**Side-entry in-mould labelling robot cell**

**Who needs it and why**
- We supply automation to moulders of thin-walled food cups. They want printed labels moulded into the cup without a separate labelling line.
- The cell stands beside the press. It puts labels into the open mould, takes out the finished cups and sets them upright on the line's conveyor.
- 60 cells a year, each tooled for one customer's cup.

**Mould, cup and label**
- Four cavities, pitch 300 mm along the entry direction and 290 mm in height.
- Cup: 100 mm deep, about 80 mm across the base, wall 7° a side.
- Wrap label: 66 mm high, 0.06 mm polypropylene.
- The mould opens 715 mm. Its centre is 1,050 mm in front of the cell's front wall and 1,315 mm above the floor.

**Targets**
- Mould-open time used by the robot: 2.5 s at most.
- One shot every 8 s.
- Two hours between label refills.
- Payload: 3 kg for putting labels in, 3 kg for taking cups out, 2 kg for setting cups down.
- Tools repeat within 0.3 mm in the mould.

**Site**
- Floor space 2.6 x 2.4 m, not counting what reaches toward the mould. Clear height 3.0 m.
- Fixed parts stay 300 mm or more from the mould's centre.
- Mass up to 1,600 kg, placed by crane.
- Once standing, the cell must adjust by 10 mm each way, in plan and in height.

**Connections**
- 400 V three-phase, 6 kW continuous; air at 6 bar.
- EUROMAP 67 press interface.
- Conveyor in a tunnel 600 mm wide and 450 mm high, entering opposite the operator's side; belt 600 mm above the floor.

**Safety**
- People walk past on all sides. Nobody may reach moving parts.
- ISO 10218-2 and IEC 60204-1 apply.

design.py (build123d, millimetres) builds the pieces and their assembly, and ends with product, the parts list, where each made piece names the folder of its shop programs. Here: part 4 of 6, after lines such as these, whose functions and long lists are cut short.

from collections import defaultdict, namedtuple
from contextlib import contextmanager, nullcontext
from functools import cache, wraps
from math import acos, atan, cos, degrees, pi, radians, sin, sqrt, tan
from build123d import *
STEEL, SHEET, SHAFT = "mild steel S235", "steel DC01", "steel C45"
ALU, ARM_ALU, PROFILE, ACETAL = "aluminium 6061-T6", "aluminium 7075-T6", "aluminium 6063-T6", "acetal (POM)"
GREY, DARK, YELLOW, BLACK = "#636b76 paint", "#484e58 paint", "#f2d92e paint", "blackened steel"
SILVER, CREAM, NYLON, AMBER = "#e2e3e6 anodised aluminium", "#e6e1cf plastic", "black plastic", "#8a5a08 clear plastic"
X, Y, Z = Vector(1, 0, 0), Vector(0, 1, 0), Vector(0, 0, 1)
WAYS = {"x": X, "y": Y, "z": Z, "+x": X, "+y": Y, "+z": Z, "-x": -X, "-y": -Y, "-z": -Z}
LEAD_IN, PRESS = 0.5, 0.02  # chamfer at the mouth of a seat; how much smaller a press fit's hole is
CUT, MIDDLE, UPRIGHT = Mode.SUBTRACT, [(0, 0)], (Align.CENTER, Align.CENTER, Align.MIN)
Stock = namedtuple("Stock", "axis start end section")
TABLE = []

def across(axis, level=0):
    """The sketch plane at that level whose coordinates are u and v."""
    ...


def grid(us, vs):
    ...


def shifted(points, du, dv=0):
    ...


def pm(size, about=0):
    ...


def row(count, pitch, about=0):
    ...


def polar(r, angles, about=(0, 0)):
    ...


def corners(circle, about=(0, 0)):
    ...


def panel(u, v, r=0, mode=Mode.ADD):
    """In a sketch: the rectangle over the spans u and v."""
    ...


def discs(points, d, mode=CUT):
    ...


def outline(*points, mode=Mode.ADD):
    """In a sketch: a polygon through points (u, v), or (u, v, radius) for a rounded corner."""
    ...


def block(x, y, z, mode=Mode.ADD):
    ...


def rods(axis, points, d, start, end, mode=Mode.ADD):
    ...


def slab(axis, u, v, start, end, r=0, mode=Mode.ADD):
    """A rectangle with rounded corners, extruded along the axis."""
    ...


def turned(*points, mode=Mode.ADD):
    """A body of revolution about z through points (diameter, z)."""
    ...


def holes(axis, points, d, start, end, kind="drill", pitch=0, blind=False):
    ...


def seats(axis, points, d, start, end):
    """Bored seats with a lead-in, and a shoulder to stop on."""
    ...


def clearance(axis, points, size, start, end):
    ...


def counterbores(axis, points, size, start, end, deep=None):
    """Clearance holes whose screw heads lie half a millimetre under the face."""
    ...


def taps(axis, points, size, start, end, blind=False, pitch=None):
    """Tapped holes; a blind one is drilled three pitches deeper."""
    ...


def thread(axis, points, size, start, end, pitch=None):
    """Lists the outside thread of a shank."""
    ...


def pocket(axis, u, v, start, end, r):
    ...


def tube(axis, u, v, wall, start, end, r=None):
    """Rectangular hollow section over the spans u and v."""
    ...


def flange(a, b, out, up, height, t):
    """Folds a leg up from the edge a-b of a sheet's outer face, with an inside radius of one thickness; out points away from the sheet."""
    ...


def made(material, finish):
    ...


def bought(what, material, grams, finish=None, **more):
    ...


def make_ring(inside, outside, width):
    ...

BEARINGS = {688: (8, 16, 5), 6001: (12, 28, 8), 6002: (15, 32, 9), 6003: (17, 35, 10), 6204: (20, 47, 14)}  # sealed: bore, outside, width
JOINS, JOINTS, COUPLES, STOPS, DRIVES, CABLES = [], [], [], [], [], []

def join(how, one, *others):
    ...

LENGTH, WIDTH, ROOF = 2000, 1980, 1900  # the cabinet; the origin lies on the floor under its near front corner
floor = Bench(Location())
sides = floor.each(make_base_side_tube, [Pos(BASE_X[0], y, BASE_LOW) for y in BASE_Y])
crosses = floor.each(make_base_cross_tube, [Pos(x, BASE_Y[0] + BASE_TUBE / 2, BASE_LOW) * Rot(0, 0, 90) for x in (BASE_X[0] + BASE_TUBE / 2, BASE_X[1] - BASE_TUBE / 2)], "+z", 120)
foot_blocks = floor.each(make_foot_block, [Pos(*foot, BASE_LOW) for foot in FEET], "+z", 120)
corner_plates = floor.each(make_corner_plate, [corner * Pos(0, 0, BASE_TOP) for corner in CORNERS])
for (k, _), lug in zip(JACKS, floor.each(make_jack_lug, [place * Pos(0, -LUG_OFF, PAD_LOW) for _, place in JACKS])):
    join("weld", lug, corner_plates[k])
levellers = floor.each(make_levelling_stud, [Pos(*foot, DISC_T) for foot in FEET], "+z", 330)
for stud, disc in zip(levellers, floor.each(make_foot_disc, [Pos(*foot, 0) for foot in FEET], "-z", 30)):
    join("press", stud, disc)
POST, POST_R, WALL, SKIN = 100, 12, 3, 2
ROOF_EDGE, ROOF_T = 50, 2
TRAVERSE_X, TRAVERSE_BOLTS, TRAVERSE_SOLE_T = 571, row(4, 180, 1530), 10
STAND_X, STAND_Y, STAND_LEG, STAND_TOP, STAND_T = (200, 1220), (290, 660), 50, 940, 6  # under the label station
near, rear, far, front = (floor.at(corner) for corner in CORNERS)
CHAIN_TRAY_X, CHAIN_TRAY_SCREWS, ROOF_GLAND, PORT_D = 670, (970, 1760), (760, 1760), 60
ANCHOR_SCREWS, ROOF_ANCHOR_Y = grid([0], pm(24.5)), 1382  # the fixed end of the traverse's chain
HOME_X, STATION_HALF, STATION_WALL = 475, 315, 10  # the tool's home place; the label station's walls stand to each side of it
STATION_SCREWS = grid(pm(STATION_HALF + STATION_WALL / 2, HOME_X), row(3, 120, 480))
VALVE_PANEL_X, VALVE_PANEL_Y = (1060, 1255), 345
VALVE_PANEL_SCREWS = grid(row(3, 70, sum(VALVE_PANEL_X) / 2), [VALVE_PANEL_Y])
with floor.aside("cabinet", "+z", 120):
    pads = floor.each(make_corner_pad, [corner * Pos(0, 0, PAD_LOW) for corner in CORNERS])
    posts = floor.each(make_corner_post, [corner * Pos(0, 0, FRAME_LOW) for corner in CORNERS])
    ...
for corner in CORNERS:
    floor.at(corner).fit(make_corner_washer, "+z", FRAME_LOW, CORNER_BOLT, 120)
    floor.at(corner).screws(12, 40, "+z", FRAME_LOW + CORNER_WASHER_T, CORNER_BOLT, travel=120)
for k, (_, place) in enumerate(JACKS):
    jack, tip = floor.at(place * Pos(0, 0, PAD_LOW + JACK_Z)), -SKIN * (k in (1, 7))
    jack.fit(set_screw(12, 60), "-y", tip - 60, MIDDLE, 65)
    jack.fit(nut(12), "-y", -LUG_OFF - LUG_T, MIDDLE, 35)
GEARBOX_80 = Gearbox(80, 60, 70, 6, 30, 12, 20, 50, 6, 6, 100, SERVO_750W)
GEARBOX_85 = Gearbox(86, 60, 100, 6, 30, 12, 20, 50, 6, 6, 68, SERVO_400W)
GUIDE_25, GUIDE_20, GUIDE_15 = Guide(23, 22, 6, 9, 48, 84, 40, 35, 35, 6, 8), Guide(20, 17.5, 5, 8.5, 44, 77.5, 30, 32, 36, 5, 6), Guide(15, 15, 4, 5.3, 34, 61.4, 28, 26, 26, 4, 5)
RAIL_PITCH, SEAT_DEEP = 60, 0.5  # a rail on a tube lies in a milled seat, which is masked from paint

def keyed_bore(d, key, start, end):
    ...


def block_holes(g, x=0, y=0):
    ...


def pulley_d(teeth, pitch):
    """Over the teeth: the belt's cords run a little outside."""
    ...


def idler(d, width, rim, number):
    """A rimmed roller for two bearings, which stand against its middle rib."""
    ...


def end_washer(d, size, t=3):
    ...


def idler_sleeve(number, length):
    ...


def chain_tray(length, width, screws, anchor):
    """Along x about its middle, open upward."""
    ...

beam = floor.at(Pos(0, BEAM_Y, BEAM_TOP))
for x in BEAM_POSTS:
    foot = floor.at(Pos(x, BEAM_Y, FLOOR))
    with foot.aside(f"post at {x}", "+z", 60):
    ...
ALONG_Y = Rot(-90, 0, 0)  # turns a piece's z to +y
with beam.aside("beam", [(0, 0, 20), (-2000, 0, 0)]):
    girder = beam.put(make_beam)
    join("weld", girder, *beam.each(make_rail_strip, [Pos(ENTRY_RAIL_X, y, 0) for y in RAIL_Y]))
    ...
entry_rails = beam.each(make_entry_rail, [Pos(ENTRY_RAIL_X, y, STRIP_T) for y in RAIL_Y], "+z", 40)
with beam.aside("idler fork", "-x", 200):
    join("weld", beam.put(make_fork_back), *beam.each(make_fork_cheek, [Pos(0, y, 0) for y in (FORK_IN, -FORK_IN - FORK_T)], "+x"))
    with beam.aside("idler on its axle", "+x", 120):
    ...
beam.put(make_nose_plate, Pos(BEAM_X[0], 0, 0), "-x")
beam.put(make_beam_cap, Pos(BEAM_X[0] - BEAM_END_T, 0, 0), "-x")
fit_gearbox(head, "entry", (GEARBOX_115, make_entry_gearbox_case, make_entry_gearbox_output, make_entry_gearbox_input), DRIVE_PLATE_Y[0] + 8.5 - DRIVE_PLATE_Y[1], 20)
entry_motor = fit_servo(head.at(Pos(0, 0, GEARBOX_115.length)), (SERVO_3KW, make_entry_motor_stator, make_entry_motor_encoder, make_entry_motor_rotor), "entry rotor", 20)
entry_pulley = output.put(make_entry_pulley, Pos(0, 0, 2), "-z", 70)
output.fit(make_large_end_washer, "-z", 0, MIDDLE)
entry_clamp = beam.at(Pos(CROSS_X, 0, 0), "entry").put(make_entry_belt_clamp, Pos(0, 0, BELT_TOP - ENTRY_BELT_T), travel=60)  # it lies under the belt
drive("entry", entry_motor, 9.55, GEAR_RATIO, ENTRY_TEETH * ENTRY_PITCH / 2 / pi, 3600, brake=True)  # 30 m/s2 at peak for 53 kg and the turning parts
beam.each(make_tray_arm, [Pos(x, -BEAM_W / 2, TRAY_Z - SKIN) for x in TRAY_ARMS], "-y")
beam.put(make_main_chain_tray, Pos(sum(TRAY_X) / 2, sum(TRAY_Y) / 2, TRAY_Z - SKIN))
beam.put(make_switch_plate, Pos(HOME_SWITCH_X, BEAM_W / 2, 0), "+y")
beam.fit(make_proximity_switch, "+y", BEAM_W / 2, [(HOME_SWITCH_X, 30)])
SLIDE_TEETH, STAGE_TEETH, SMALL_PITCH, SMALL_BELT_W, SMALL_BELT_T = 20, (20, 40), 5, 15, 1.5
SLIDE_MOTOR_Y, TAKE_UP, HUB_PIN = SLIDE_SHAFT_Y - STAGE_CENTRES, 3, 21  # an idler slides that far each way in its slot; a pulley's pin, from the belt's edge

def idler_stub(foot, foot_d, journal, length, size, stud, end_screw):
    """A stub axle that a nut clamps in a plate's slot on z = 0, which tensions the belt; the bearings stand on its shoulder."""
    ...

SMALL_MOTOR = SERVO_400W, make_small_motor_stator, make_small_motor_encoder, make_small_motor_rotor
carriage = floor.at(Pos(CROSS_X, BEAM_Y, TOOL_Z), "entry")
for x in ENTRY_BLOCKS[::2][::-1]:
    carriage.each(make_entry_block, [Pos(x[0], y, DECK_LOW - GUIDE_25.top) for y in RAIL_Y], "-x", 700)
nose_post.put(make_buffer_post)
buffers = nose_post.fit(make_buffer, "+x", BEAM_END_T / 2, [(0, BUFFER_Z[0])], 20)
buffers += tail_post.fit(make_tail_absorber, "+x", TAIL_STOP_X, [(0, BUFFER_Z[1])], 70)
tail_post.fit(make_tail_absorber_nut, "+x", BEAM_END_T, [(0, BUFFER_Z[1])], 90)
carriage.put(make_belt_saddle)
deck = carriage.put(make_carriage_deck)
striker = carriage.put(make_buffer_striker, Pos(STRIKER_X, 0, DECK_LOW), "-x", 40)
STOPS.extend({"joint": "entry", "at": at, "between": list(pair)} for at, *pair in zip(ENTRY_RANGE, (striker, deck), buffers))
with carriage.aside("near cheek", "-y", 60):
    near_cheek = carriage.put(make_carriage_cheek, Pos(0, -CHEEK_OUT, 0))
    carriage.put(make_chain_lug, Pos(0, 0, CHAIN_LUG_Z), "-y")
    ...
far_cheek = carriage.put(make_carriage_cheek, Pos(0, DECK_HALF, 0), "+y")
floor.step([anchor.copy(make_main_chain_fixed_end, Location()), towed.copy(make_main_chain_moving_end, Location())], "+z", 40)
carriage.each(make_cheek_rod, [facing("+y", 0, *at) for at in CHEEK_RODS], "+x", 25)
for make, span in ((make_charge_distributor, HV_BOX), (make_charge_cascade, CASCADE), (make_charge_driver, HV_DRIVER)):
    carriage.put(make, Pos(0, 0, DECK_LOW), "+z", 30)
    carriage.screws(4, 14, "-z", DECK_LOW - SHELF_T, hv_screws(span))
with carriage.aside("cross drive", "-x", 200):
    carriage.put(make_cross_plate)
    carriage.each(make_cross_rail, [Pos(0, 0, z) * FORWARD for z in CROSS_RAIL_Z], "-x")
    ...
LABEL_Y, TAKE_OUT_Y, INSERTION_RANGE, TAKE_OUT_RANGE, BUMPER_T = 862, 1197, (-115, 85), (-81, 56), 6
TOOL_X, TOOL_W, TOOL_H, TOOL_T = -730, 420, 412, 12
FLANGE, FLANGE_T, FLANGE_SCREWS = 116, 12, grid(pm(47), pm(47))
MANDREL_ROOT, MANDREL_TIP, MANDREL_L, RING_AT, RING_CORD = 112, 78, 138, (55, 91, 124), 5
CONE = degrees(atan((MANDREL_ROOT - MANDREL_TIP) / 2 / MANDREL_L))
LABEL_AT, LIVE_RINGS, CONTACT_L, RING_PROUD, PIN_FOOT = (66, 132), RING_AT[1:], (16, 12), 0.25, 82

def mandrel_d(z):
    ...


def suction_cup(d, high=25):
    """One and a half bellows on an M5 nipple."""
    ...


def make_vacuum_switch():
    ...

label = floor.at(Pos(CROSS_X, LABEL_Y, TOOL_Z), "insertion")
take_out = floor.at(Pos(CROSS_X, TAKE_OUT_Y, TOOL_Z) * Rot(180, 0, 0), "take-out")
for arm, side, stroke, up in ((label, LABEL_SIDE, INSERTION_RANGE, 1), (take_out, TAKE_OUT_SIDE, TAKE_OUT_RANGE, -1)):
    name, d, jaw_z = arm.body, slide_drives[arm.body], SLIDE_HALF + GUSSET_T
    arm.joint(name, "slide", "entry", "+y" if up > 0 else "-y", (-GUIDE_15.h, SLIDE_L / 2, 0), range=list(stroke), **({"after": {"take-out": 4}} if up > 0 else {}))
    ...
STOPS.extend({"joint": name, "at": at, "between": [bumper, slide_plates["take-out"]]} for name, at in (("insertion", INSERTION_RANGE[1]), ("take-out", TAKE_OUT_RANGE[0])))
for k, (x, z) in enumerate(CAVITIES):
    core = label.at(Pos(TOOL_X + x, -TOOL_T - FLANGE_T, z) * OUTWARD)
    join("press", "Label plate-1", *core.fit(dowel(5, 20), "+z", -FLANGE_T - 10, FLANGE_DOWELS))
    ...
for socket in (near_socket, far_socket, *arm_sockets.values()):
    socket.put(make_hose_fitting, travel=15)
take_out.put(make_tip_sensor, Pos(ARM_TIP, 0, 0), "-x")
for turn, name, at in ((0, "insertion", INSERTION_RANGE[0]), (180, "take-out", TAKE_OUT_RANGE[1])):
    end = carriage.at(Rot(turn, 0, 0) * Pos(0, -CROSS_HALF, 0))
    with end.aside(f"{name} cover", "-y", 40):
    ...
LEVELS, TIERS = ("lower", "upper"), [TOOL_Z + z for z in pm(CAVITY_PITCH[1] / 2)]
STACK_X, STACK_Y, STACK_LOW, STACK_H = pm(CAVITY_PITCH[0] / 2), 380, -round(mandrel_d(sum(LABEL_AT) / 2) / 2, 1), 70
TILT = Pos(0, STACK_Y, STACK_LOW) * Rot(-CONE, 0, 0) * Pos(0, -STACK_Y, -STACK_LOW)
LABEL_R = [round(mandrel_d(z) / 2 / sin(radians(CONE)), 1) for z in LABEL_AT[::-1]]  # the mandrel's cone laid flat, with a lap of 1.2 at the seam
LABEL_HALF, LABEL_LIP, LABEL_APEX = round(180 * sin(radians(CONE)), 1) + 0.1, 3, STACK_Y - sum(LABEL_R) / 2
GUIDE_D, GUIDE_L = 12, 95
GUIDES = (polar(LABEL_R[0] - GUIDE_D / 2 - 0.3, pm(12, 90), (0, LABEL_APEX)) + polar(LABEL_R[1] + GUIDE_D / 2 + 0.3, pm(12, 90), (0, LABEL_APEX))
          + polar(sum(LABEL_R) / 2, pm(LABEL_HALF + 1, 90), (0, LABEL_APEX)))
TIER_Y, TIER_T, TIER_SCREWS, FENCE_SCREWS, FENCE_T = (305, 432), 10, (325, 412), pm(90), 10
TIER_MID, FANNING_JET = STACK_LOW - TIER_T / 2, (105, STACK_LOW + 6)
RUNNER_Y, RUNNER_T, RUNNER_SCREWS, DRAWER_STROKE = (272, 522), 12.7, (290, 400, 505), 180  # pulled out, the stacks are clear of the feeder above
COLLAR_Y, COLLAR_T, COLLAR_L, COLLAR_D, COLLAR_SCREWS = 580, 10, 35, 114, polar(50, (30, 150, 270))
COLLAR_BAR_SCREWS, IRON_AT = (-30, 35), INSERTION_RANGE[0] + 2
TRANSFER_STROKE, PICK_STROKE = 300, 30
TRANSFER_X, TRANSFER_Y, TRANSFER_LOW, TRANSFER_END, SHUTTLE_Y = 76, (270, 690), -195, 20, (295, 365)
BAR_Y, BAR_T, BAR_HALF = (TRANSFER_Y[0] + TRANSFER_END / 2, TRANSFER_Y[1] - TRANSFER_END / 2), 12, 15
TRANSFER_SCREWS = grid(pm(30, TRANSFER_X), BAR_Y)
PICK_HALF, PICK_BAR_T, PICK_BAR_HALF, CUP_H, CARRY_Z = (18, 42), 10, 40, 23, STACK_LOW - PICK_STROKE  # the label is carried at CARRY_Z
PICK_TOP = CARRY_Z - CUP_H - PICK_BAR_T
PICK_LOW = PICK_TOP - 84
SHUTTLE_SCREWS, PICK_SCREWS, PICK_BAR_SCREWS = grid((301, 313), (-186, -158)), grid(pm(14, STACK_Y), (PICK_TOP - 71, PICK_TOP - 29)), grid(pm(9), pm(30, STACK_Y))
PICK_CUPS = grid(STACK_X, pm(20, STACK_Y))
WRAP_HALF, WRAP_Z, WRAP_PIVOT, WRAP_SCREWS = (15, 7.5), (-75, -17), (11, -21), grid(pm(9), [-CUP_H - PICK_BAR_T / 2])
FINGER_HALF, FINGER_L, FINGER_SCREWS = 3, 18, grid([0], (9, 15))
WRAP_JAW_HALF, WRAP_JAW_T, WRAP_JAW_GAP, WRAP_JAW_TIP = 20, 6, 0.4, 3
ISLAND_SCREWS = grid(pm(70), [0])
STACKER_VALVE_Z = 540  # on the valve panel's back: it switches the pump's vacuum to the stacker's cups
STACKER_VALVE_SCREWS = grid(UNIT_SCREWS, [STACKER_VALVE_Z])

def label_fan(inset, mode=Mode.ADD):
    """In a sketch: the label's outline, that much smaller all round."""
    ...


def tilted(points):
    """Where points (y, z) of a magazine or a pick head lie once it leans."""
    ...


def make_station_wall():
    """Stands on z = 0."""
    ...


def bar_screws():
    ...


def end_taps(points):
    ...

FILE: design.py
@made(ALU, SILVER)
def make_magazine_deck():
    half = STATION_HALF - RUNNER_T
    with BuildPart() as part:
        with BuildSketch(Plane.XY.offset(STACK_LOW - TIER_T)):
            panel(pm(half), TIER_Y)
            with Locations(*grid(STACK_X, [0])):
                label_fan(LABEL_LIP, CUT)
        extrude(amount=TIER_T)
        clearance("z", [at for x in STACK_X for at in shifted(GUIDES, x)], 6, STACK_LOW, STACK_LOW - TIER_T)
        taps("y", grid([x + dx for x in STACK_X for dx in FENCE_SCREWS], [TIER_MID]), 5, TIER_Y[0], TIER_Y[0] + 12, blind=True)
        for side in (-1, 1):
            taps("x", grid(TIER_SCREWS, [TIER_MID]), 4, side * half, side * (half - 10), blind=True)
    return part.part


@made(ALU, SILVER)
def make_magazine_fence():
    with BuildPart() as part:
        with BuildSketch(across("y", TIER_Y[0])):
            panel(pm(135), (STACK_LOW - TIER_T, STACK_LOW + GUIDE_L), 6)
            panel(pm(110), (STACK_LOW + 18, STACK_LOW + 52), 12, CUT)  # shows how many labels are left, and is the drawer's grip
        extrude(amount=FENCE_T)
        clearance("y", grid(FENCE_SCREWS, [TIER_MID]) + grid(row(4, 62), [STACK_LOW + 74]), 5, TIER_Y[0] - FENCE_T, TIER_Y[0])
        taps("y", [FANNING_JET], 5, TIER_Y[0] - FENCE_T, TIER_Y[0])
    return part.part


RUNNER = "ball-bearing drawer slide 35 x 12.7, 250 long, travel 180, 25 kg, with hold-in detent"


@bought(RUNNER, "steel", 170, "zinc steel")
def make_runner_track():
    """Its back is on x = 0; the slider's ball cage meets the lugs at its mouth."""
    with BuildPart() as part:
        block((0, 10), RUNNER_Y, pm(17.5))
        block((4, 10), (RUNNER_Y[0], RUNNER_Y[1] - 2), pm(11), CUT)
        block((4, 8.5), (RUNNER_Y[0] + 5, RUNNER_Y[1] - 2), pm(14), CUT)
        taps("x", grid(RUNNER_SCREWS, [0]), 4, 0, 4)
        holes("x", grid(TIER_SCREWS, [0]), 9, 0, 4)
    return part.part


@bought(RUNNER, "steel", 130, "zinc steel")
def make_runner_slider():
    with BuildPart() as part:
        block((4.5, RUNNER_T), (RUNNER_Y[0], RUNNER_Y[1] - 2), pm(10.9))
        block((4.1, 8.4), (RUNNER_Y[0] + 5 + DRAWER_STROKE, RUNNER_Y[1] - 2), pm(13.95))
        counterbores("x", grid(TIER_SCREWS, [0]), 4, 4.5, RUNNER_T, 4.2)
    return part.part


@made("stainless steel 303", "stainless steel")
def make_label_guide():
    with BuildPart() as part:
        turned((0, 0), (GUIDE_D, 0), (GUIDE_D, GUIDE_L - 8), (6, GUIDE_L), (0, GUIDE_L))
        taps("z", MIDDLE, 6, 0, 12, blind=True)
    return part.part


@bought("stack of PP wrap labels", "PP", 1400, "white plastic", prop=True)
def make_label_stack():
    with BuildPart() as part:
        with BuildSketch():
            label_fan(0)
        extrude(amount=STACK_H)
    return part.part


@made("stainless steel 304", "stainless steel")
def make_label_weight():
    with BuildPart() as part:
        with BuildSketch():
            label_fan(0)
            discs(grid(pm(30), [STACK_Y]), 24)
        extrude(amount=3)
    return part.part


@made(ALU, SILVER)
def make_collar_bar():
    with BuildPart() as part:
        with BuildSketch(across("y", COLLAR_Y)):
            panel(pm(STATION_HALF), pm(COLLAR_D / 2 + 1))
            discs(grid(STACK_X, [0]), 88)
            panel(pm(70), pm(36), 15, CUT)
        extrude(amount=-COLLAR_T)
        clearance("y", [at for x in STACK_X for at in shifted(COLLAR_SCREWS, x)], 5, COLLAR_Y, COLLAR_Y + COLLAR_T)
        end_taps(grid([COLLAR_Y + COLLAR_T / 2], COLLAR_BAR_SCREWS))
    return part.part


@made(ACETAL, CREAM)
def make_wrap_collar():
    """Its bore is the mandrel's cone, with no more room than the outer ring stands proud: pushed into it, the ring irons the label's narrow end down."""
    tip = LABEL_Y + IRON_AT - TOOL_T - FLANGE_T - MANDREL_L
    cone = COLLAR_L - 8
    narrow, wide = (round(mandrel_d(MANDREL_L - (COLLAR_Y + COLLAR_T + z - tip)) + 2 * RING_PROUD, 2) for z in (0, cone))
    with BuildPart() as part:
        turned((narrow, 0), (COLLAR_D, 0), (COLLAR_D, COLLAR_L), (round(wide) + 12, COLLAR_L), (wide, cone))
        taps("z", [(x, -y) for x, y in COLLAR_SCREWS], 5, 0, 12, blind=True)
    return part.part


@made(ALU, SILVER)
def make_transfer_bar():
    with BuildPart() as part:
        block(pm(STATION_HALF), pm(BAR_HALF), (-BAR_T, 0))
        clearance("z", grid(pm(30, TRANSFER_X), [0]), 6, -BAR_T, 0)
        end_taps(grid(pm(8), [-BAR_T / 2]))
        TABLE.append(Stock("x", -STATION_HALF, STATION_HALF, {"type": "rect"}))
    return part.part


TRANSFER_RODS = ((TRANSFER_X - 34, -172), 12), ((TRANSFER_X + 34, -172), 12), ((TRANSFER_X, -172), 28)


@bought("rodless air cylinder on two guide rods, bore 25, stroke 300, with dampers and two reed switches", "aluminium", 2200, "stainless steel")
def make_transfer_cylinder():
    with BuildPart() as part:
        for y, inward in zip(TRANSFER_Y, (1, -1)):
            block(pm(48, TRANSFER_X), (y, y + inward * TRANSFER_END), (TRANSFER_LOW, -149))
            rods("y", [(TRANSFER_X - 17, -157)], 8, y, y + inward * (TRANSFER_END + 5))
        for at, d in TRANSFER_RODS:
            rods("y", [at], d, *TRANSFER_Y)
        taps("z", TRANSFER_SCREWS, 6, TRANSFER_LOW, TRANSFER_LOW + 12)
    return part.part


@bought("rodless air cylinder on two guide rods, bore 25, stroke 300, with dampers and two reed switches", "aluminium", 700)
def make_transfer_shuttle():
    with BuildPart() as part:
        block(pm(50, TRANSFER_X), SHUTTLE_Y, (TRANSFER_LOW + 2, -151))
        for at, d in TRANSFER_RODS:
            rods("y", [at], d + 0.06, *SHUTTLE_Y, CUT)
        taps("x", SHUTTLE_SCREWS, 5, TRANSFER_X - 50, TRANSFER_X - 41)
    return part.part


@made(ALU, SILVER)
def make_pick_mount():
    with BuildPart() as part:
        slab("x", (SHUTTLE_Y[0], STACK_Y + 20), (TRANSFER_LOW + 2, -126), PICK_HALF[0], TRANSFER_X - 50, 4)
        clearance("x", SHUTTLE_SCREWS, 5, PICK_HALF[0], TRANSFER_X - 50)
        taps("x", tilted(PICK_SCREWS), 5, PICK_HALF[0], TRANSFER_X - 50)
    return part.part


PICK_RODS = grid([0], pm(28, STACK_Y))


@bought("guided air cylinder, bore 20, stroke 30, with two reed switches", "aluminium", 420)
def make_pick_cylinder():
    with BuildPart() as part:
        block(pm(PICK_HALF[0]), pm(PICK_HALF[1], STACK_Y), (PICK_LOW + 1, PICK_TOP - 16))
        rods("z", PICK_RODS, 10.06, PICK_LOW, PICK_TOP, CUT)
        rods("z", [(0, STACK_Y)], 20.06, PICK_LOW + 7, PICK_LOW + 47, CUT)
        rods("z", [(0, STACK_Y)], 8.06, PICK_LOW + 7, PICK_TOP, CUT)
        counterbores("x", PICK_SCREWS, 5, *pm(PICK_HALF[0]), 3)
    return part.part


@bought("guided air cylinder, bore 20, stroke 30, with two reed switches", "steel", 260)
def make_pick_piston():
    with BuildPart() as part:
        block(pm(15), pm(PICK_HALF[1] - 1, STACK_Y), (PICK_TOP - 10, PICK_TOP))
        rods("z", PICK_RODS, 10, PICK_LOW + 3, PICK_TOP - 10)
        rods("z", [(0, STACK_Y)], 8, PICK_LOW + 7, PICK_TOP - 10)
        rods("z", [(0, STACK_Y)], 20, PICK_LOW + 7, PICK_LOW + 47 - PICK_STROKE)
        taps("z", PICK_BAR_SCREWS, 5, PICK_TOP, PICK_TOP - 10)
    return part.part


@made(ALU, SILVER)
def make_pick_bar():
    """A fork at each end: the inner wrap jaw lies open between its tines, whose tips hold the gripper and the cups."""
    boss = STACK_X[1] - WRAP_HALF[0] + 1, STACK_X[1] + WRAP_HALF[0] - 1
    with BuildPart() as part:
        with BuildSketch(Plane.XY.offset(PICK_TOP)):
            panel(pm(boss[1]), pm(PICK_BAR_HALF, STACK_Y), 2)
            for side in (-1, 1):
                panel((side * 14, side * boss[0]), pm(WRAP_JAW_HALF + 3, STACK_Y), 2, CUT)
                panel([side * x for x in boss], pm(WRAP_HALF[1] + 0.05, STACK_Y), mode=CUT)
        extrude(amount=PICK_BAR_T)
        clearance("z", PICK_BAR_SCREWS, 5, PICK_TOP + PICK_BAR_T, PICK_TOP)
        taps("z", PICK_CUPS, 5, PICK_TOP + PICK_BAR_T, PICK_TOP)
        for side, (dx, z) in zip((-1, 1), WRAP_SCREWS):
            clearance("y", [(x + dx, CARRY_Z + z) for x in STACK_X], 3, STACK_Y + side * PICK_BAR_HALF, STACK_Y + side * WRAP_HALF[1])
    return part.part


WRAP_GRIPPER = "180 degree angular gripper with built-in air cylinder, bore 10, 0.16 N m a finger at 5 bar, with throttles"


@bought(WRAP_GRIPPER, "aluminium", 62)
def make_wrap_gripper():
    with BuildPart() as part:
        block(pm(WRAP_HALF[0]), pm(WRAP_HALF[1]), WRAP_Z)
        block(pm(WRAP_HALF[0]), pm(FINGER_HALF + 0.05), (WRAP_PIVOT[1] - FINGER_HALF - 0.5, WRAP_Z[1]), CUT)
        rods("y", grid(pm(WRAP_PIVOT[0]), [WRAP_PIVOT[1]]), 3, *pm(FINGER_HALF + 1))
        taps("y", WRAP_SCREWS, 3, *pm(WRAP_HALF[1]))
    return part.part


@bought(WRAP_GRIPPER, "steel", 4)
def make_wrap_finger():
    """About its pivot; closed, it points up."""
    with BuildPart() as part:
        with BuildSketch(across("y", FINGER_HALF)):
            Circle(FINGER_HALF)
            panel(pm(FINGER_HALF), (0, FINGER_L))
            discs(MIDDLE, 3.04)
        extrude(amount=2 * FINGER_HALF)
        taps("x", FINGER_SCREWS, 3, *pm(FINGER_HALF))
    return part.part


def mandrel_cone(apex, grow, mode):
    """The cone under the label, that much larger in radius; the plane lies at its apex."""
    span = LABEL_R[0] - 20, LABEL_R[1] + 20
    with Locations(apex.offset(span[0]).location):
        Cone(*[at * tan(radians(CONE)) + grow for at in span], span[1] - span[0], align=UPRIGHT, mode=mode)


def wrap_jaw(side):
    """Half a shell of the mandrel's cone on a foot, about its finger's pivot and closed. Its tip wipes the label round to the seam."""
    middle, label = -side * WRAP_PIVOT[0], -WRAP_PIVOT[1]
    axis = Plane((middle, -sum(LABEL_R) / 2, label), x_dir=X, z_dir=(0, cos(radians(CONE)), sin(radians(CONE))))
    inside, tip = side * FINGER_HALF, middle + side * WRAP_JAW_TIP
    with BuildPart() as part:
        with BuildSketch(across("y", WRAP_JAW_HALF)) as half:
            outline((inside, 0), (side * 60, 0), (side * 60, 140), (tip, 140), (tip, 70), (inside, 70))
        extrude(half.sketch, amount=2 * WRAP_JAW_HALF)
        mandrel_cone(axis, WRAP_JAW_GAP + WRAP_JAW_T, Mode.INTERSECT)
        block((inside, inside + side * WRAP_JAW_T), pm(7), (6, label + 1))
        mandrel_cone(axis, WRAP_JAW_GAP, CUT)
        clearance("x", FINGER_SCREWS, 3, inside + side * WRAP_JAW_T, inside)
    return part.part


@made("PA12", "white plastic")
def make_left_wrap_jaw():
    return wrap_jaw(-1)


@made("PA12", "white plastic")
def make_right_wrap_jaw():
    return wrap_jaw(1)


@bought("bellows suction cup 15, silicone, M5", "silicone", 6, "#3f7fc4 plastic")
def make_label_cup():  # 25 high when free; drawn as the stroke squeezes it on the label
    return suction_cup(15, CUP_H)


@bought("air jet M5, 1.5 mm orifice", "brass C360", 4, "nickel")
def make_fanning_jet():
    """Blows between the lowest labels of a stack, so that they come singly past the lip."""
    with BuildPart() as part:
        turned((1.5, -5), (5, -5), (5, 0), (8, 0), (8, 7), (3, 14), (1.5, 14))
        thread("z", MIDDLE, 5, 0, -5)
    return part.part


@bought("barb fitting M5 for 4 mm tube", "brass C360", 2, "nickel")
def make_barb_fitting():
    with BuildPart() as part:
        turned((2, -5), (5, -5), (5, 0), (8, 0), (8, 4), (3, 4), (3, 10), (2, 10))
        thread("z", MIDDLE, 5, 0, -5)
    return part.part


@made(ALU, SILVER)
def make_valve_panel():
    half = (VALVE_PANEL_X[1] - VALVE_PANEL_X[0]) / 2
    with BuildPart() as part:
        with BuildSketch(across("y", -5)):
            outline((-half, 0), (half, 0), (half, 610, 6), (half - 50, 690, 40), (-half, 690, 10))
            panel(pm(60), (50, 200), 25, CUT)
            panel(pm(60), (345, 490), 25, CUT)
        extrude(amount=-10)
        taps("y", [(x, z - STAND_TOP + 90) for x, _ in ISLAND_SCREWS for z in TIERS], 5, -5, 5)
        taps("y", STACKER_VALVE_SCREWS, 4, 5, -5)
        taps("z", grid(row(3, 70), [0]), 5, 0, 13, blind=True)
    return part.part


@bought("valve island 24 V: six 5/2 valves with speed throttles, a vacuum ejector and sockets for reed switches, G1/8", "aluminium", 950)
def make_valve_island():
    with BuildPart() as part:
        block(pm(80), (-18, 0), (-70, 10))
        for x in row(6, 20):
            block(pm(9, x), (-48, -18), (-78, 4))
            rods("y", grid([x], (-60, -40)), 12, -48, -58)
        clearance("y", ISLAND_SCREWS, 5, -18, 0)
    return part.part


WRAP_JAWS = []


def fit_wrap_gripper(bench, name, after):
    """The gripper stands open, with its jaws under the label."""
    fingers = {side: bench.at(Pos(side * WRAP_PIVOT[0], 0, WRAP_PIVOT[1]) * Rot(0, side * 90, 0), f"{name} {hand} jaw") for side, hand in ((-1, "left"), (1, "right"))}
    with bench.aside(f"{name} wrap gripper", "+z", 70):
        case, *moving = bench.copy(make_wrap_gripper, Location()), *[finger.copy(make_wrap_finger, Location()) for finger in fingers.values()]
        bench.step([case, *moving], "+z", 70)
        for (side, finger), jaw, outward, part in zip(fingers.items(), (make_left_wrap_jaw, make_right_wrap_jaw), ("-x", "+x"), moving):
            finger.put(jaw, way="+y", travel=40)
            finger.screws(3, 10, outward, side * (FINGER_HALF + WRAP_JAW_T), FINGER_SCREWS)
            finger.joint(finger.body, "hinge", bench.body, (0, -side, 0), range=[0, 90], after=after)
            DRIVES.append({"joint": finger.body, "by": [case, part], "rated": 0.19, "peak": 0.22, "speed": 450})  # at 6 and 7 bar
            WRAP_JAWS.append(finger.body)
    for way, at in zip(("-y", "+y"), WRAP_SCREWS):
        bench.screws(3, 40, way, WAYS[way].Y * PICK_BAR_HALF, [at])


tiers = [floor.at(Pos(HOME_X, 0, z)) for z in TIERS]

with floor.aside("label station", [(0, 0, 5), (0, -750, 0)]):
    floor.put(make_station_wall, Pos(HOME_X + STATION_HALF + STATION_WALL / 2, 0, STAND_TOP))
    for level, tier in zip(LEVELS, tiers):
        transfer, pick = tier.at(body=f"{level} transfer"), tier.at(TILT, f"{level} pick")
        leaning, drawer = tier.at(TILT, transfer.body), tier.at(TILT, f"{level} magazine")
        with tier.aside(f"{level} feeder", "-x", 650):
            tier.each(make_transfer_bar, [Pos(0, y, TRANSFER_LOW) for y in BAR_Y])
            ram = tier.unit([(make_transfer_cylinder, Location()), (make_transfer_shuttle, Location(), transfer.body)])
            tier.screws(6, 20, "-z", TRANSFER_LOW - BAR_T, TRANSFER_SCREWS)
            transfer.put(make_pick_mount, way="-x", travel=30)
            transfer.screws(5, 16, "-x", PICK_HALF[0], SHUTTLE_SCREWS)
            jack = leaning.unit([(make_pick_cylinder, Location()), (make_pick_piston, Location(), pick.body)], "-x", 40)
            leaning.screws(5, 40, "-x", 3 - PICK_HALF[0], PICK_SCREWS)
            with pick.aside(f"{level} pick bar"):
                pick.put(make_pick_bar)
                for station, x in zip(("front", "rear"), STACK_X):
                    fit_wrap_gripper(pick.at(Pos(x, STACK_Y, CARRY_Z)), f"{level} {station}", {transfer.body: TRANSFER_STROKE})
                pick.fit(make_barb_fitting, "-z", PICK_TOP, PICK_CUPS)
                pick.fit(make_label_cup, "+z", PICK_TOP + PICK_BAR_T, PICK_CUPS)
            pick.screws(5, 16, "+z", PICK_TOP + PICK_BAR_T, PICK_BAR_SCREWS, "button")
        transfer.joint(transfer.body, "slide", "frame", "+y", (TRANSFER_X, sum(SHUTTLE_Y) / 2, -172), range=[0, TRANSFER_STROKE])
        pick.joint(pick.body, "slide", transfer.body, "+z", (0, STACK_Y, -160), range=[0, PICK_STROKE])
        DRIVES.append({"joint": transfer.body, "by": ram, "rated": 295, "peak": 344, "speed": 800})  # at 6 and 7 bar
        DRIVES.append({"joint": pick.body, "by": jack, "rated": 188, "peak": 220, "speed": 500})
        with tier.aside(f"{level} magazines", "-x", 650):
            magazine = drawer.put(make_magazine_deck)
            drawer.fit(make_label_guide, "+z", STACK_LOW, [at for x in STACK_X for at in shifted(GUIDES, x)])
            drawer.screws(6, 20, "-z", STACK_LOW - TIER_T, [at for x in STACK_X for at in shifted(GUIDES, x)], "button")
            drawer.each(make_magazine_fence, [Pos(x, 0, 0) for x in STACK_X], "-y")
            drawer.screws(5, 20, "-y", TIER_Y[0] - FENCE_T, grid([x + dx for x in STACK_X for dx in FENCE_SCREWS], [TIER_MID]))
            drawer.fit(make_fanning_jet, "+y", TIER_Y[0], [(x + FANNING_JET[0], FANNING_JET[1]) for x in STACK_X], 8)
            drawer.fit(make_barb_fitting, "-y", TIER_Y[0] - FENCE_T, [(x + FANNING_JET[0], FANNING_JET[1]) for x in STACK_X])
            for side, turn in ((-1, 0), (1, 180)):
                edge = drawer.at(Pos(side * STATION_HALF, 0, TIER_MID) * Rot(0, turn, 0))
                runner = edge.unit([(make_runner_track, Location(), "frame"), (make_runner_slider, Location())], "-x", 20)
                edge.screws(4, 12, "-x", RUNNER_T - 4, grid(TIER_SCREWS, [0]), travel=25)
            drawer.joint(drawer.body, "slide", "frame", "-y", (0, STACK_Y, TIER_MID), range=[0, DRAWER_STROKE], holds_by="hand")  # it runs uphill, and falls back shut
            STOPS.extend({"joint": drawer.body, "at": at, "between": runner} for at in (0, DRAWER_STROKE))
            stacks = drawer.each(make_label_stack, [Pos(x, 0, STACK_LOW) for x in STACK_X], "+z", 130)
            for stack, weight in zip(stacks, drawer.each(make_label_weight, [Pos(x, 0, STACK_LOW + STACK_H) for x in STACK_X], "+z", 60)):
                join("rests", weight, stack)
                join("rests", stack, magazine)
        with tier.aside(f"{level} collars", "-x", 650):
            tier.put(make_collar_bar)
            tier.each(make_wrap_collar, [Pos(x, COLLAR_Y + COLLAR_T, 0) * ALONG_Y for x in STACK_X], "+y")
            tier.screws(5, 20, "-y", COLLAR_Y, [at for x in STACK_X for at in shifted(COLLAR_SCREWS, x)])
    floor.put(make_station_wall, Pos(HOME_X - STATION_HALF - STATION_WALL / 2, 0, STAND_TOP), "-x")
    for tier in tiers:
        for side, way in ((-1, "-x"), (1, "+x")):
            tier.screws(5, 20, way, side * (STATION_HALF + STATION_WALL), grid([COLLAR_Y + COLLAR_T / 2], COLLAR_BAR_SCREWS) + bar_screws())
            tier.screws(4, 14, way, side * (STATION_HALF + STATION_WALL), tilted(grid(RUNNER_SCREWS, [TIER_MID])))
valves = floor.at(Pos(sum(VALVE_PANEL_X) / 2, VALVE_PANEL_Y, STAND_TOP))
with valves.aside("valve panel", "+z", 60):
    valves.put(make_valve_panel)
    for z in TIERS:
        valves.put(make_valve_island, Pos(0, -5, z - STAND_TOP + 90), "-y")
        valves.screws(5, 25, "-y", -23, shifted(ISLAND_SCREWS, 0, z - STAND_TOP + 90))
    valves.put(make_vacuum_switch, Pos(0, 5, STACKER_VALVE_Z) * Rot(0, 0, 180), "+y", 30)
    valves.screws(4, 20, "+y", 17, STACKER_VALVE_SCREWS)
floor.screws(5, 16, "-z", STAND_TOP - STAND_T, STATION_SCREWS + VALVE_PANEL_SCREWS)


# ================================================================ stacker; x and y from the middle of the lift's arm as it stands, z from the floor
STACKER_Y, TRAVERSE_RANGE, LIFT_RANGE, FLIP_Z = 1450, (-108, 302), (-410, 190), 1148
GANTRY_X, GANTRY_Y, GANTRY_W, GANTRY_H, GANTRY_WALL = TRAVERSE_X - HOME_X, (-320, 530), 100, 60, 6
GANTRY_TOP = ROOF + ROOF_T + GANTRY_H
GANTRY_SEAT, TRAVERSE_PAD_T = GANTRY_TOP - SEAT_DEEP, 20
GANTRY_RAILS, GANTRY_RAIL_Y, GANTRY_RAIL_HOLES = pm(27, GANTRY_X), 80, 11
GANTRY_BOLTS = grid([GANTRY_X], [y - STACKER_Y for y in TRAVERSE_BOLTS])
TROLLEY_LOW, TROLLEY_T, TROLLEY_Y, TROLLEY_BLOCKS = GANTRY_SEAT + GUIDE_20.top, 12, (-150, 100), (-100, 55)
TROLLEY_TOP, TROLLEY_EDGE = TROLLEY_LOW + TROLLEY_T, GANTRY_X + 54
TROLLEY_HOLES = [(x, y) for at in grid(TROLLEY_BLOCKS, GANTRY_RAILS) for y, x in block_holes(GUIDE_20, *at)]
TRAVERSE_TEETH, TRAVERSE_BELT_W, TRAVERSE_IDLER_Y, TRAVERSE_DRIVE_Y = 30, 25, -285, 475  # AT5
TRAVERSE_PULLEY_D = pulley_d(TRAVERSE_TEETH, SMALL_PITCH)
HOUSING, HOUSING_WALL, HOUSING_HALF, HOUSING_SCREWS = 100, 6, 51, grid(pm(14, GANTRY_X), pm(14, TRAVERSE_DRIVE_Y))
TRAVERSE_BELT_Z = GANTRY_TOP + HOUSING - GEARBOX_85.reach + 1.5
GRIP_X, GRIP_Y, GRIP_SCREWS, GRIP_BOLTS = GANTRY_X + TRAVERSE_PULLEY_D / 2, pm(50, -22), grid(row(3, 40, -22), pm(16.5, TRAVERSE_BELT_Z + TRAVERSE_BELT_W / 2)), (-44, 0)
LIFT_PLATE_X, LIFT_PLATE_SCREWS = (28, 40), grid([34], row(4, 60, -25))
COLUMN_X, COLUMN_Y, COLUMN_Z, COLUMN_WALL, COLUMN_SCREWS = (-42, 28), (60, 100), (1562, 2342), 5, grid([80], (1590, 1700, 1790, 1950))
COLUMN_MID, COLUMN_HALF, CAP_PLUG_SCREWS = sum(COLUMN_X) / 2, (COLUMN_Z[1] - COLUMN_Z[0]) / 2, grid(pm(18), [sum(COLUMN_Y) / 2])
GUARD_SCREWS = grid([sum(COLUMN_Y) / 2], row(3, 330))
LIFT_RAIL_HOLES, LIFT_RAIL_Y, LIFT_BLOCKS, LIFT_STOP = 13, COLUMN_Y[0] + SEAT_DEEP, pm(39.25, 2062), 12
LIFT_ARM, LIFT_ARM_Z, SADDLE_SCREWS = 40, (FLIP_Z + 45, 2140), grid([0], (2062, 2094, 2126))
MODULE, PINION_TEETH, PINION_Z, RACK_W, RACK_H, RACK_Z = 1.5, 32, 1600, 20, 17, (1385, 2035)
BACKLASH, PINION_W, PINION_HUB = 0.1, RACK_W + 2, 36
RACK_PITCH_Y = -LIFT_ARM / 2 - RACK_H + MODULE
PINION_Y, RACK_SCREWS = RACK_PITCH_Y - MODULE * PINION_TEETH / 2, grid([0], row(5, 130, 1690))
BACK_ROLLER = (LIFT_ARM / 2 + BEARINGS[6001][1] / 2, -65)  # a bearing runs on the arm's back and keeps the rack in mesh; from the pinion in height
CHAIN_W, CHAIN_H, LINK = 40, 22, 30
LIFT_CHAIN_R, LIFT_CHAIN_Z, LIFT_CHAIN_SCREWS = 87, 2418, grid(pm(11), [2165])
LIFT_CHAIN_Y = -LIFT_ARM / 2 - 3 - CHAIN_H / 2 - LIFT_CHAIN_R
GUIDE_Y, GUIDE_SCREWS = LIFT_CHAIN_Y - LIFT_CHAIN_R - CHAIN_H / 2 - 3.5, grid([34], (1945, 1977))
ANCHOR_L, LIFT_ANCHOR_Z = 40, 2020
ROOF_CHAIN_X, ROOF_CHAIN_R, ROOF_CHAIN_Y, ROOF_CHAIN_LOW = CHAIN_TRAY_X - HOME_X, 77, -378, ROOF + ROOF_T + SKIN + 3.5
ROOF_LUG_TOP = ROOF_CHAIN_LOW + 2 * ROOF_CHAIN_R
CHEEK_SPAN, FLIP_BOLTS, ROTARY_SCREWS = (20, 35), grid([0], (65, 105)), grid(pm(19), pm(19))
GRIPPER_Y, GRIPPER_T, GRIPPER_H, GRIPPER_SCREWS, STEM_L = -60, 8, 396, grid(pm(11), pm(10)), 85


@made(STEEL, GREY)
def make_traverse_beam():
    with BuildPart() as part:
        tube("y", pm(GANTRY_W / 2, GANTRY_X), (-GANTRY_H, 0), GANTRY_WALL, *GANTRY_Y, 10)
        for x in GANTRY_RAILS:
            pocket("z", pm(GUIDE_20.w / 2 + 0.05, x), pm(GANTRY_RAIL_HOLES * RAIL_PITCH / 2 + 6, GANTRY_RAIL_Y), 0, -SEAT_DEEP, 5)
        taps("z", grid(GANTRY_RAILS, row(GANTRY_RAIL_HOLES, RAIL_PITCH, GANTRY_RAIL_Y)), 5, -SEAT_DEEP, -GANTRY_WALL)
        taps("z", HOUSING_SCREWS, 6, 0, -GANTRY_WALL)
        pocket("z", pm(5.5, GANTRY_X), pm(5.5 + TAKE_UP, TRAVERSE_IDLER_Y), 0, -GANTRY_WALL, 5)
        holes("z", GANTRY_BOLTS, 16, 0, -GANTRY_WALL)
        clearance("z", GANTRY_BOLTS, 8, -GANTRY_H, GANTRY_WALL - GANTRY_H)
    return part.part


@made(STEEL, YELLOW)
def make_traverse_housing():
    with BuildPart() as part:
        tube("y", pm(HOUSING / 2), (0, HOUSING), HOUSING_WALL, *pm(HOUSING_HALF), 10)
        holes("z", MIDDLE, GEARBOX_85.pilot + 0.05, HOUSING, HOUSING - HOUSING_WALL, "seat")
        taps("z", corners(GEARBOX_85.circle), 6, HOUSING, HOUSING - HOUSING_WALL)
        clearance("z", shifted(HOUSING_SCREWS, -GANTRY_X, -TRAVERSE_DRIVE_Y), 6, 0, HOUSING_WALL)
    return part.part


@made(STEEL, YELLOW)
def make_housing_end():
    with BuildPart() as part:
        slab("y", pm(HOUSING / 2), (0, HOUSING), 0, SKIN, 10)
        slab("y", pm(32), (TRAVERSE_BELT_Z - GANTRY_TOP - 4, TRAVERSE_BELT_Z - GANTRY_TOP + TRAVERSE_BELT_W + 3), 0, SKIN, 3, CUT)
    return part.part


@made("rubber NBR", "black rubber")
def make_stop_pad():
    with BuildPart() as part:
        slab("z", pm(20), pm(5), 0, LIFT_STOP)
    return part.part


@made("rubber NBR", "black rubber")
def make_traverse_pad():
    with BuildPart() as part:
        slab("y", pm(20), (0, TRAVERSE_PAD_T), *pm(5))
    return part.part


@made("rubber NBR", "black rubber")
def make_stop_ring():
    return make_ring(24.05, 54, LIFT_STOP)


@made(ALU, SILVER)
def make_traverse_idler():
    return idler(TRAVERSE_PULLEY_D, TRAVERSE_BELT_W + 1, 1, 6001)


@made(SHAFT, BLACK)
def make_traverse_idler_sleeve():
    return idler_sleeve(6001, TRAVERSE_BELT_W + 3)


@made(SHAFT, BLACK)
def make_traverse_idler_stub():
    return idler_stub(TRAVERSE_BELT_Z - GANTRY_TOP - 1.5, 24, 12, TRAVERSE_BELT_W + 3, 10, 19, 6)


@made(SHAFT, BLACK)
def make_traverse_idler_washer():
    return end_washer(16, 6, 2)


@made(ALU, SILVER)
def make_trolley_plate():
    with BuildPart() as part:
        slab("z", (LIFT_PLATE_X[0], TROLLEY_EDGE), TROLLEY_Y, 0, TROLLEY_T, 4)
        counterbores("z", TROLLEY_HOLES + LIFT_PLATE_SCREWS, 5, TROLLEY_T, 0)
        taps("z", grid([GRIP_X + 11], GRIP_BOLTS), 5, TROLLEY_T, 0)
        taps("x", grid(pm(12, -22), [TROLLEY_T / 2]), 5, TROLLEY_EDGE, TROLLEY_EDGE - 9, blind=True)
    return part.part


@made(ALU, "black anodised aluminium")
def make_traverse_belt_post():
    x, top = (GRIP_X + SMALL_BELT_T, GRIP_X + SMALL_BELT_T + 20), TRAVERSE_BELT_Z + TRAVERSE_BELT_W + 12 - TROLLEY_TOP
    with BuildPart() as part:
        slab("x", GRIP_Y, (0, top), *x)
        counterbores("x", shifted(GRIP_SCREWS, 0, -TROLLEY_TOP), 4, x[1], x[0])
        clearance("z", grid([GRIP_X + 11], GRIP_BOLTS), 5, top, 0)
    return part.part


@bought("belt clamp plate AT5 for 25 mm", "aluminium", 65)
def make_traverse_belt_clamp():
    mid = TRAVERSE_BELT_Z + TRAVERSE_BELT_W / 2 - TROLLEY_TOP
    with BuildPart() as part:
        block((GRIP_X - 6, GRIP_X), GRIP_Y, pm(22, mid))
        for y in row(20, SMALL_PITCH, sum(GRIP_Y) / 2):  # ten teeth hold each end of the belt
            block((GRIP_X - 1.2, GRIP_X), pm(1.3, y), pm(13, mid), CUT)
        taps("x", shifted(GRIP_SCREWS, 0, -TROLLEY_TOP), 4, GRIP_X, GRIP_X - 6)
    return part.part


@made(ALU, SILVER)
def make_lift_plate():
    """About the pinion's axis in height."""
    top = TROLLEY_LOW - PINION_Z
    with BuildPart() as part:
        with BuildSketch(across("x", LIFT_PLATE_X[0])):
            outline((COLUMN_Y[1], -88, 8), (COLUMN_Y[1], top), (GUIDE_Y, top), (GUIDE_Y, top - 62, 8), (PINION_Y - 48, top - 150, 30), (PINION_Y - 48, -48, 8),
                    (-15, -48, 15), (15, -88, 15))
            panel((-70, 35), (75, 300), 25, CUT)
        extrude(amount=LIFT_PLATE_X[1] - LIFT_PLATE_X[0])
        seats("x", [(PINION_Y, 0)], GEARBOX_80.pilot + 0.05, LIFT_PLATE_X[1], LIFT_PLATE_X[1] - 4)
        holes("x", [(PINION_Y, 0)], 44, LIFT_PLATE_X[1], LIFT_PLATE_X[0])
        holes("x", [BACK_ROLLER], 12, *LIFT_PLATE_X)  # wide, to set the roller against the arm
        counterbores("x", corners(GEARBOX_80.circle, (PINION_Y, 0)), 6, *LIFT_PLATE_X, 1)
        clearance("x", shifted(COLUMN_SCREWS, 0, -PINION_Z), 5, *LIFT_PLATE_X)
        taps("z", LIFT_PLATE_SCREWS, 5, top, top - 12, blind=True)
        taps("y", shifted(GUIDE_SCREWS, 0, -PINION_Z), 5, GUIDE_Y, GUIDE_Y + 10, blind=True)
    return part.part


@made(SHAFT, BLACK)
def make_back_roller_stub():
    return idler_stub(LIFT_PLATE_X[0] - LIFT_ARM / 2, 24, 12, BEARINGS[6001][2], 10, 25, 6)


@made(STEEL, YELLOW)
def make_lift_column():
    with BuildPart() as part:
        tube("z", COLUMN_X, COLUMN_Y, COLUMN_WALL, *pm(COLUMN_HALF), 8)
        pocket("y", pm(GUIDE_20.w / 2 + 0.05), pm(COLUMN_HALF + 6), COLUMN_Y[0], LIFT_RAIL_Y, 5)
        taps("y", grid([0], row(LIFT_RAIL_HOLES, RAIL_PITCH)), 5, LIFT_RAIL_Y, COLUMN_Y[0] + COLUMN_WALL)
        taps("x", shifted(COLUMN_SCREWS, 0, -sum(COLUMN_Z) / 2), 5, COLUMN_X[1], COLUMN_X[1] - COLUMN_WALL)
        taps("x", GUARD_SCREWS, 5, COLUMN_X[0], COLUMN_X[0] + COLUMN_WALL)
    return part.part


@made(SHEET, YELLOW)
def make_column_guard():
    with BuildPart() as part:
        slab("x", (-40, COLUMN_Y[1]), pm(COLUMN_HALF + 6), -SKIN, 0, 4)
        clearance("x", GUARD_SCREWS, 5, -SKIN, 0)
    return part.part


@made(STEEL, YELLOW)
def make_column_plug():
    with BuildPart() as part:
        slab("z", pm(COLUMN_X[1] - COLUMN_MID - COLUMN_WALL), (COLUMN_Y[0] + COLUMN_WALL, COLUMN_Y[1] - COLUMN_WALL), -10, 0, 3)
        taps("z", CAP_PLUG_SCREWS, 6, 0, -10)
    return part.part


@made(STEEL, YELLOW)
def make_column_cap():
    with BuildPart() as part:
        slab("z", pm(COLUMN_X[1] - COLUMN_MID), (32, COLUMN_Y[1]), 0, 6, 6)
        clearance("z", CAP_PLUG_SCREWS, 6, 6, 0)
    return part.part


@made(PROFILE, SILVER)
def make_lift_arm():
    """A 40 x 40 profile with two grooves in each face and a solid cross, through which its screws clamp."""
    half, length = LIFT_ARM / 2, LIFT_ARM_Z[1] - LIFT_ARM_Z[0]
    with BuildPart() as part:
        with BuildSketch(Plane.XY.offset(LIFT_ARM_Z[0] - FLIP_Z)) as section:
            Rectangle(LIFT_ARM, LIFT_ARM)
            with GridLocations(21, 21, 2, 2):
                Rectangle(9, 9, mode=CUT)
            for at in pm(10):
                for side in pm(half):
                    panel(pm(1.5, at), pm(2, side), mode=CUT)
                    panel(pm(2, side), pm(1.5, at), mode=CUT)
        extrude(amount=length)
        TABLE.append(Stock("z", LIFT_ARM_Z[0] - FLIP_Z, LIFT_ARM_Z[1] - FLIP_Z, {"type": "polygon", "face": section.sketch_local.face()}))
        clearance("y", shifted(SADDLE_SCREWS, 0, -FLIP_Z), 6, -half, half)
        clearance("y", shifted(RACK_SCREWS, 0, -FLIP_Z), 5, half, -half)
        clearance("x", FLIP_BOLTS, 6, -half, half)
    return part.part


@made(ALU, SILVER)
def make_lift_saddle():
    with BuildPart() as part:
        slab("y", pm(26), pm(78), LIFT_ARM / 2, LIFT_RAIL_Y - GUIDE_20.top, 4)
        counterbores("y", [(x, z) for at in pm(39.25) for z, x in block_holes(GUIDE_20, at)], 5, LIFT_ARM / 2, LIFT_RAIL_Y - GUIDE_20.top)
        taps("y", shifted(SADDLE_SCREWS, 0, -sum(LIFT_BLOCKS) / 2), 6, LIFT_ARM / 2, LIFT_RAIL_Y - GUIDE_20.top)
    return part.part


def rack_gaps():
    """One lies at z = 0, where the pinion's tooth stands."""
    first, last = (int((z - PINION_Z) / pi / MODULE) for z in RACK_Z)
    return [k * pi * MODULE for k in range(first + 1, last)]


@made(SHAFT, BLACK)
def make_lift_rack():
    pitch, flank = pi * MODULE, tan(radians(20))
    first, last = (z - PINION_Z for z in RACK_Z)
    tip, root = RACK_PITCH_Y - MODULE, RACK_PITCH_Y + 1.25 * MODULE
    wide, narrow = (pitch / 4 + BACKLASH / 2 + depth * flank for depth in (MODULE, -1.25 * MODULE))
    with BuildPart() as part:
        with BuildSketch(across("x", -RACK_W / 2)):
            teeth = [point for z in rack_gaps() for point in ((tip, z - wide), (root, z - narrow), (root, z + narrow), (tip, z + wide))]
            outline((-LIFT_ARM / 2, first), (tip, first), *teeth, (tip, last), (-LIFT_ARM / 2, last))
        extrude(amount=RACK_W)
        taps("y", shifted(RACK_SCREWS, 0, -PINION_Z), 5, -LIFT_ARM / 2, -LIFT_ARM / 2 - 7, blind=True)
        TABLE.append(Stock("z", first, last, {"type": "rect"}))
    return part.part


@made(SHAFT, BLACK)
def make_lift_pinion():
    """Involute teeth at 20 degrees; one stands on +x, over the keyway."""
    r, length = MODULE * PINION_TEETH / 2, GEARBOX_80.reach - GEARBOX_80.shoulder + 2
    base = r * cos(radians(20))

    def half_angle(radius):
        roll = lambda at: sqrt(max(at * at - base * base, 0)) / base - acos(min(base / at, 1))
        return degrees((pi * MODULE / 4 - BACKLASH / 2) / r + roll(r) - roll(radius))

    radii = (r - 1.25 * MODULE, r - 0.7 * MODULE, r, r + 0.5 * MODULE, r + MODULE)
    with BuildPart() as part:
        with BuildSketch():
            outline(*[polar(at, [k * 360 / PINION_TEETH + side * half_angle(at)])[0] for k in range(PINION_TEETH) for side in (-1, 1) for at in radii[::-side]])
        extrude(amount=PINION_W)
        rods("z", MIDDLE, PINION_HUB, PINION_W, length)
        keyed_bore(GEARBOX_80.shaft, GEARBOX_80.key, 0, length)
    return part.part


def chain(r, back, ahead):
    """An energy chain in the xy plane: its bend about the origin on +x, and two runs toward -x, on -y of length back and on +y of length ahead."""
    with BuildPart() as part:
        with BuildSketch(Plane.XY.offset(-CHAIN_W / 2)):
            Circle(r + CHAIN_H / 2)
            Circle(r - CHAIN_H / 2, mode=CUT)
            panel((-2 * r, 0), pm(2 * r), mode=CUT)
            panel((-back, 0), pm(CHAIN_H / 2, -r))
            panel((-ahead, 0), pm(CHAIN_H / 2, r))
            for side, length in ((-1, back), (1, ahead)):  # the gaps between the links
                with Locations(*grid(range(-LINK, 40 - int(length), -LINK), pm(CHAIN_H / 2, side * r))):
                    Rectangle(4, 8, mode=CUT)
            with PolarLocations(r + CHAIN_H / 2, 9, -90, 180, endpoint=True):
                Rectangle(10, 6, mode=CUT)
        extrude(amount=CHAIN_W)
        with BuildSketch(Plane.XY.offset(3 - CHAIN_W / 2)):  # the way for the cables
            Circle(r + 5.5)
            Circle(r - 5.5, mode=CUT)
            panel((-2 * r, 0), pm(2 * r), mode=CUT)
            panel((-back, 0), pm(5.5, -r))
            panel((-ahead, 0), pm(5.5, r))
        extrude(amount=CHAIN_W - 6, mode=CUT)
        taps("y", grid([20 - ahead], pm(11)), 4, r + CHAIN_H / 2, r + 5.5)
        taps("y", grid([20 - ahead], pm(11)), 4, r - CHAIN_H / 2, r - 5.5)
    return part.part


@bought("energy chain 22 x 40, R87, 33 links", "PA6", 480, NYLON)
def make_lift_chain():  # drawn stiff: its last link, which snaps into the anchor, slides through it here instead of rolling
    return chain(LIFT_CHAIN_R, LIFT_CHAIN_Z - LIFT_ANCHOR_Z + ANCHOR_L / 2, LIFT_CHAIN_Z - LIFT_CHAIN_SCREWS[0][1] + 20)


@bought("energy chain 22 x 40, R77, 32 links", "PA6", 460, NYLON)
def make_traverse_chain():  # drawn stiff like the lift's
    return chain(ROOF_CHAIN_R, 330, 2 - ROOF_CHAIN_Y + 10)


@bought("fixed end bracket for energy chain 22 x 40", "PA6", 25, NYLON)
def make_chain_anchor():
    with BuildPart() as part:
        block(pm(ANCHOR_L / 2), pm(CHAIN_W / 2 + 8.5), (0, CHAIN_H + 3.5))
        block(pm(ANCHOR_L / 2), pm(CHAIN_W / 2 + 0.5), (3, CHAIN_H + 3.5), CUT)
        taps("z", ANCHOR_SCREWS, 4, 0, 12)
    return part.part


@made(SHEET, "#8b8e94 paint")
def make_lift_chain_lug():
    with BuildPart() as part:
        slab("y", pm(LIFT_ARM / 2), (-115, 90), -3, 0, 4)
        clearance("y", shifted(SADDLE_SCREWS, 0, -LIFT_CHAIN_SCREWS[0][1]), 6, -3, 0)
        clearance("y", grid(pm(11), [0]), 4, -3, 0)
    return part.part


@made(SHEET, GREY)
def make_lift_chain_guide():
    with BuildPart() as part:
        with BuildSketch(across("y")):
            outline((-30, -60, 4), (42, -60, 4), (42, 10, 4), (30, 50, 4), (30, 108, 4), (-30, 108, 4))
        extrude(amount=3)
        clearance("y", shifted(GUIDE_SCREWS, 0, -TROLLEY_LOW), 5, -3, 0)
        clearance("y", [(x, LIFT_ANCHOR_Z - TROLLEY_LOW) for _, x in ANCHOR_SCREWS], 4, -3, 0)
    return part.part


@made(SHEET, BLACK)
def make_traverse_chain_lug():
    top, ys = ROOF_LUG_TOP - TROLLEY_LOW, pm(24, -22)
    with BuildPart() as part:
        block((0, 3), ys, (0, top - 6))
        flange((0, ys[0], top - 6), (0, ys[1], top - 6), "+z", "+x", ROOF_CHAIN_X + CHAIN_W / 2 - TROLLEY_EDGE, 3)
        clearance("x", grid(pm(12, -22), [TROLLEY_T / 2]), 5, 3, 0)
        clearance("z", grid(pm(11, ROOF_CHAIN_X - TROLLEY_EDGE), [-8]), 4, top - 3, top)
    return part.part


@made(SHEET, GREY)
def make_roof_chain_tray():
    span = CHAIN_TRAY_SCREWS[1] - CHAIN_TRAY_SCREWS[0]
    return chain_tray(span + 40, CHAIN_W + 36, pm(span / 2), shifted(ANCHOR_SCREWS, ROOF_ANCHOR_Y - sum(CHAIN_TRAY_SCREWS) / 2))


@made(ALU, SILVER)
def make_flip_cheek():
    with BuildPart() as part:
        with BuildSketch(across("x", CHEEK_SPAN[0])):
            outline((-30, -30, 10), (30, -30, 10), (30, 35, 20), (20, 55, 20), (20, 122, 6), (-20, 122, 6), (-20, 55, 20), (-30, 35, 20))
        extrude(amount=CHEEK_SPAN[1] - CHEEK_SPAN[0])
        holes("x", MIDDLE, 28, *CHEEK_SPAN)
        seats("x", MIDDLE, 35 - PRESS, CHEEK_SPAN[0], CHEEK_SPAN[0] + 10)
        counterbores("x", ROTARY_SCREWS, 5, *CHEEK_SPAN)
        clearance("x", FLIP_BOLTS, 6, *CHEEK_SPAN)
    return part.part


FLIP_PIN_X, VANE_SHAFT, VANE_REACH, ACTUATOR_D, ACTUATOR_PORTS = (1, 11), 12, 40, 79, (22, 44)
DAMPER_X, DAMPER_ARM, DAMPER_EAR = (-55, -CHEEK_SPAN[1]), 170, (-30, -12)  # the plate meets each rod within 3 degrees of square

@made(SHAFT, "steel")
def make_flip_shaft():
    """Its z is the stacker's x; the actuator's shaft lies in its bore, and two hardened pins go through hub and both shafts.
    The bearing beside the actuator is pressed on and locates it; in the other it floats."""
    with BuildPart() as part:
        turned((0, -31), (16, -31), (16.99, -30.5), (16.99, -19.5), (19, -19.5), (19.98, -19), (19.98, 19.5), (19, 20), (17.01, 20), (17.01, 30.5), (16, 31), (0, 31))
        holes("z", MIDDLE, VANE_SHAFT + 0.02, 31, CHEEK_SPAN[1] - VANE_REACH - 2, "ream", blind=True)
        holes("y", grid([0], FLIP_PIN_X), 4, -10, 10, "ream")
    return part.part


@made(ALU, SILVER)
def make_flip_hub():
    with BuildPart() as part:
        block(pm(17.5), (GRIPPER_Y, 20), pm(20))
        holes("x", MIDDLE, 20, 17.5, -17.5, "ream")
        holes("z", grid(FLIP_PIN_X, [0]), 4 - PRESS, -20, 20, "ream")
        taps("y", GRIPPER_SCREWS, 5, GRIPPER_Y, GRIPPER_Y + 14, blind=True)
    return part.part


@bought("double-vane rotary air actuator size 50, 90 degrees, 14 N m at 6 bar, with two reed switches", "aluminium", 650)
def make_flip_actuator():
    with BuildPart() as part:
        rods("z", MIDDLE, ACTUATOR_D, 0, 70)
        rods("z", MIDDLE, VANE_SHAFT + 0.06, 0, 60, CUT)
        rods("z", MIDDLE, 30.2, 14.9, 55.1, CUT)
        taps("z", ROTARY_SCREWS, 5, 0, 12)
        taps("y", grid([0], ACTUATOR_PORTS), 5, ACTUATOR_D / 2, ACTUATOR_D / 2 - 8)
    return part.part


@bought("double-vane rotary air actuator size 50, 90 degrees, 14 N m at 6 bar, with two reed switches", "steel", 160)
def make_flip_vane():
    with BuildPart() as part:
        rods("z", MIDDLE, VANE_SHAFT, -VANE_REACH, 59)
        rods("z", MIDDLE, 30, 15, 55)
        rods("y", [(0, x - CHEEK_SPAN[1]) for x in FLIP_PIN_X], 4, -7, 7, CUT)
    return part.part
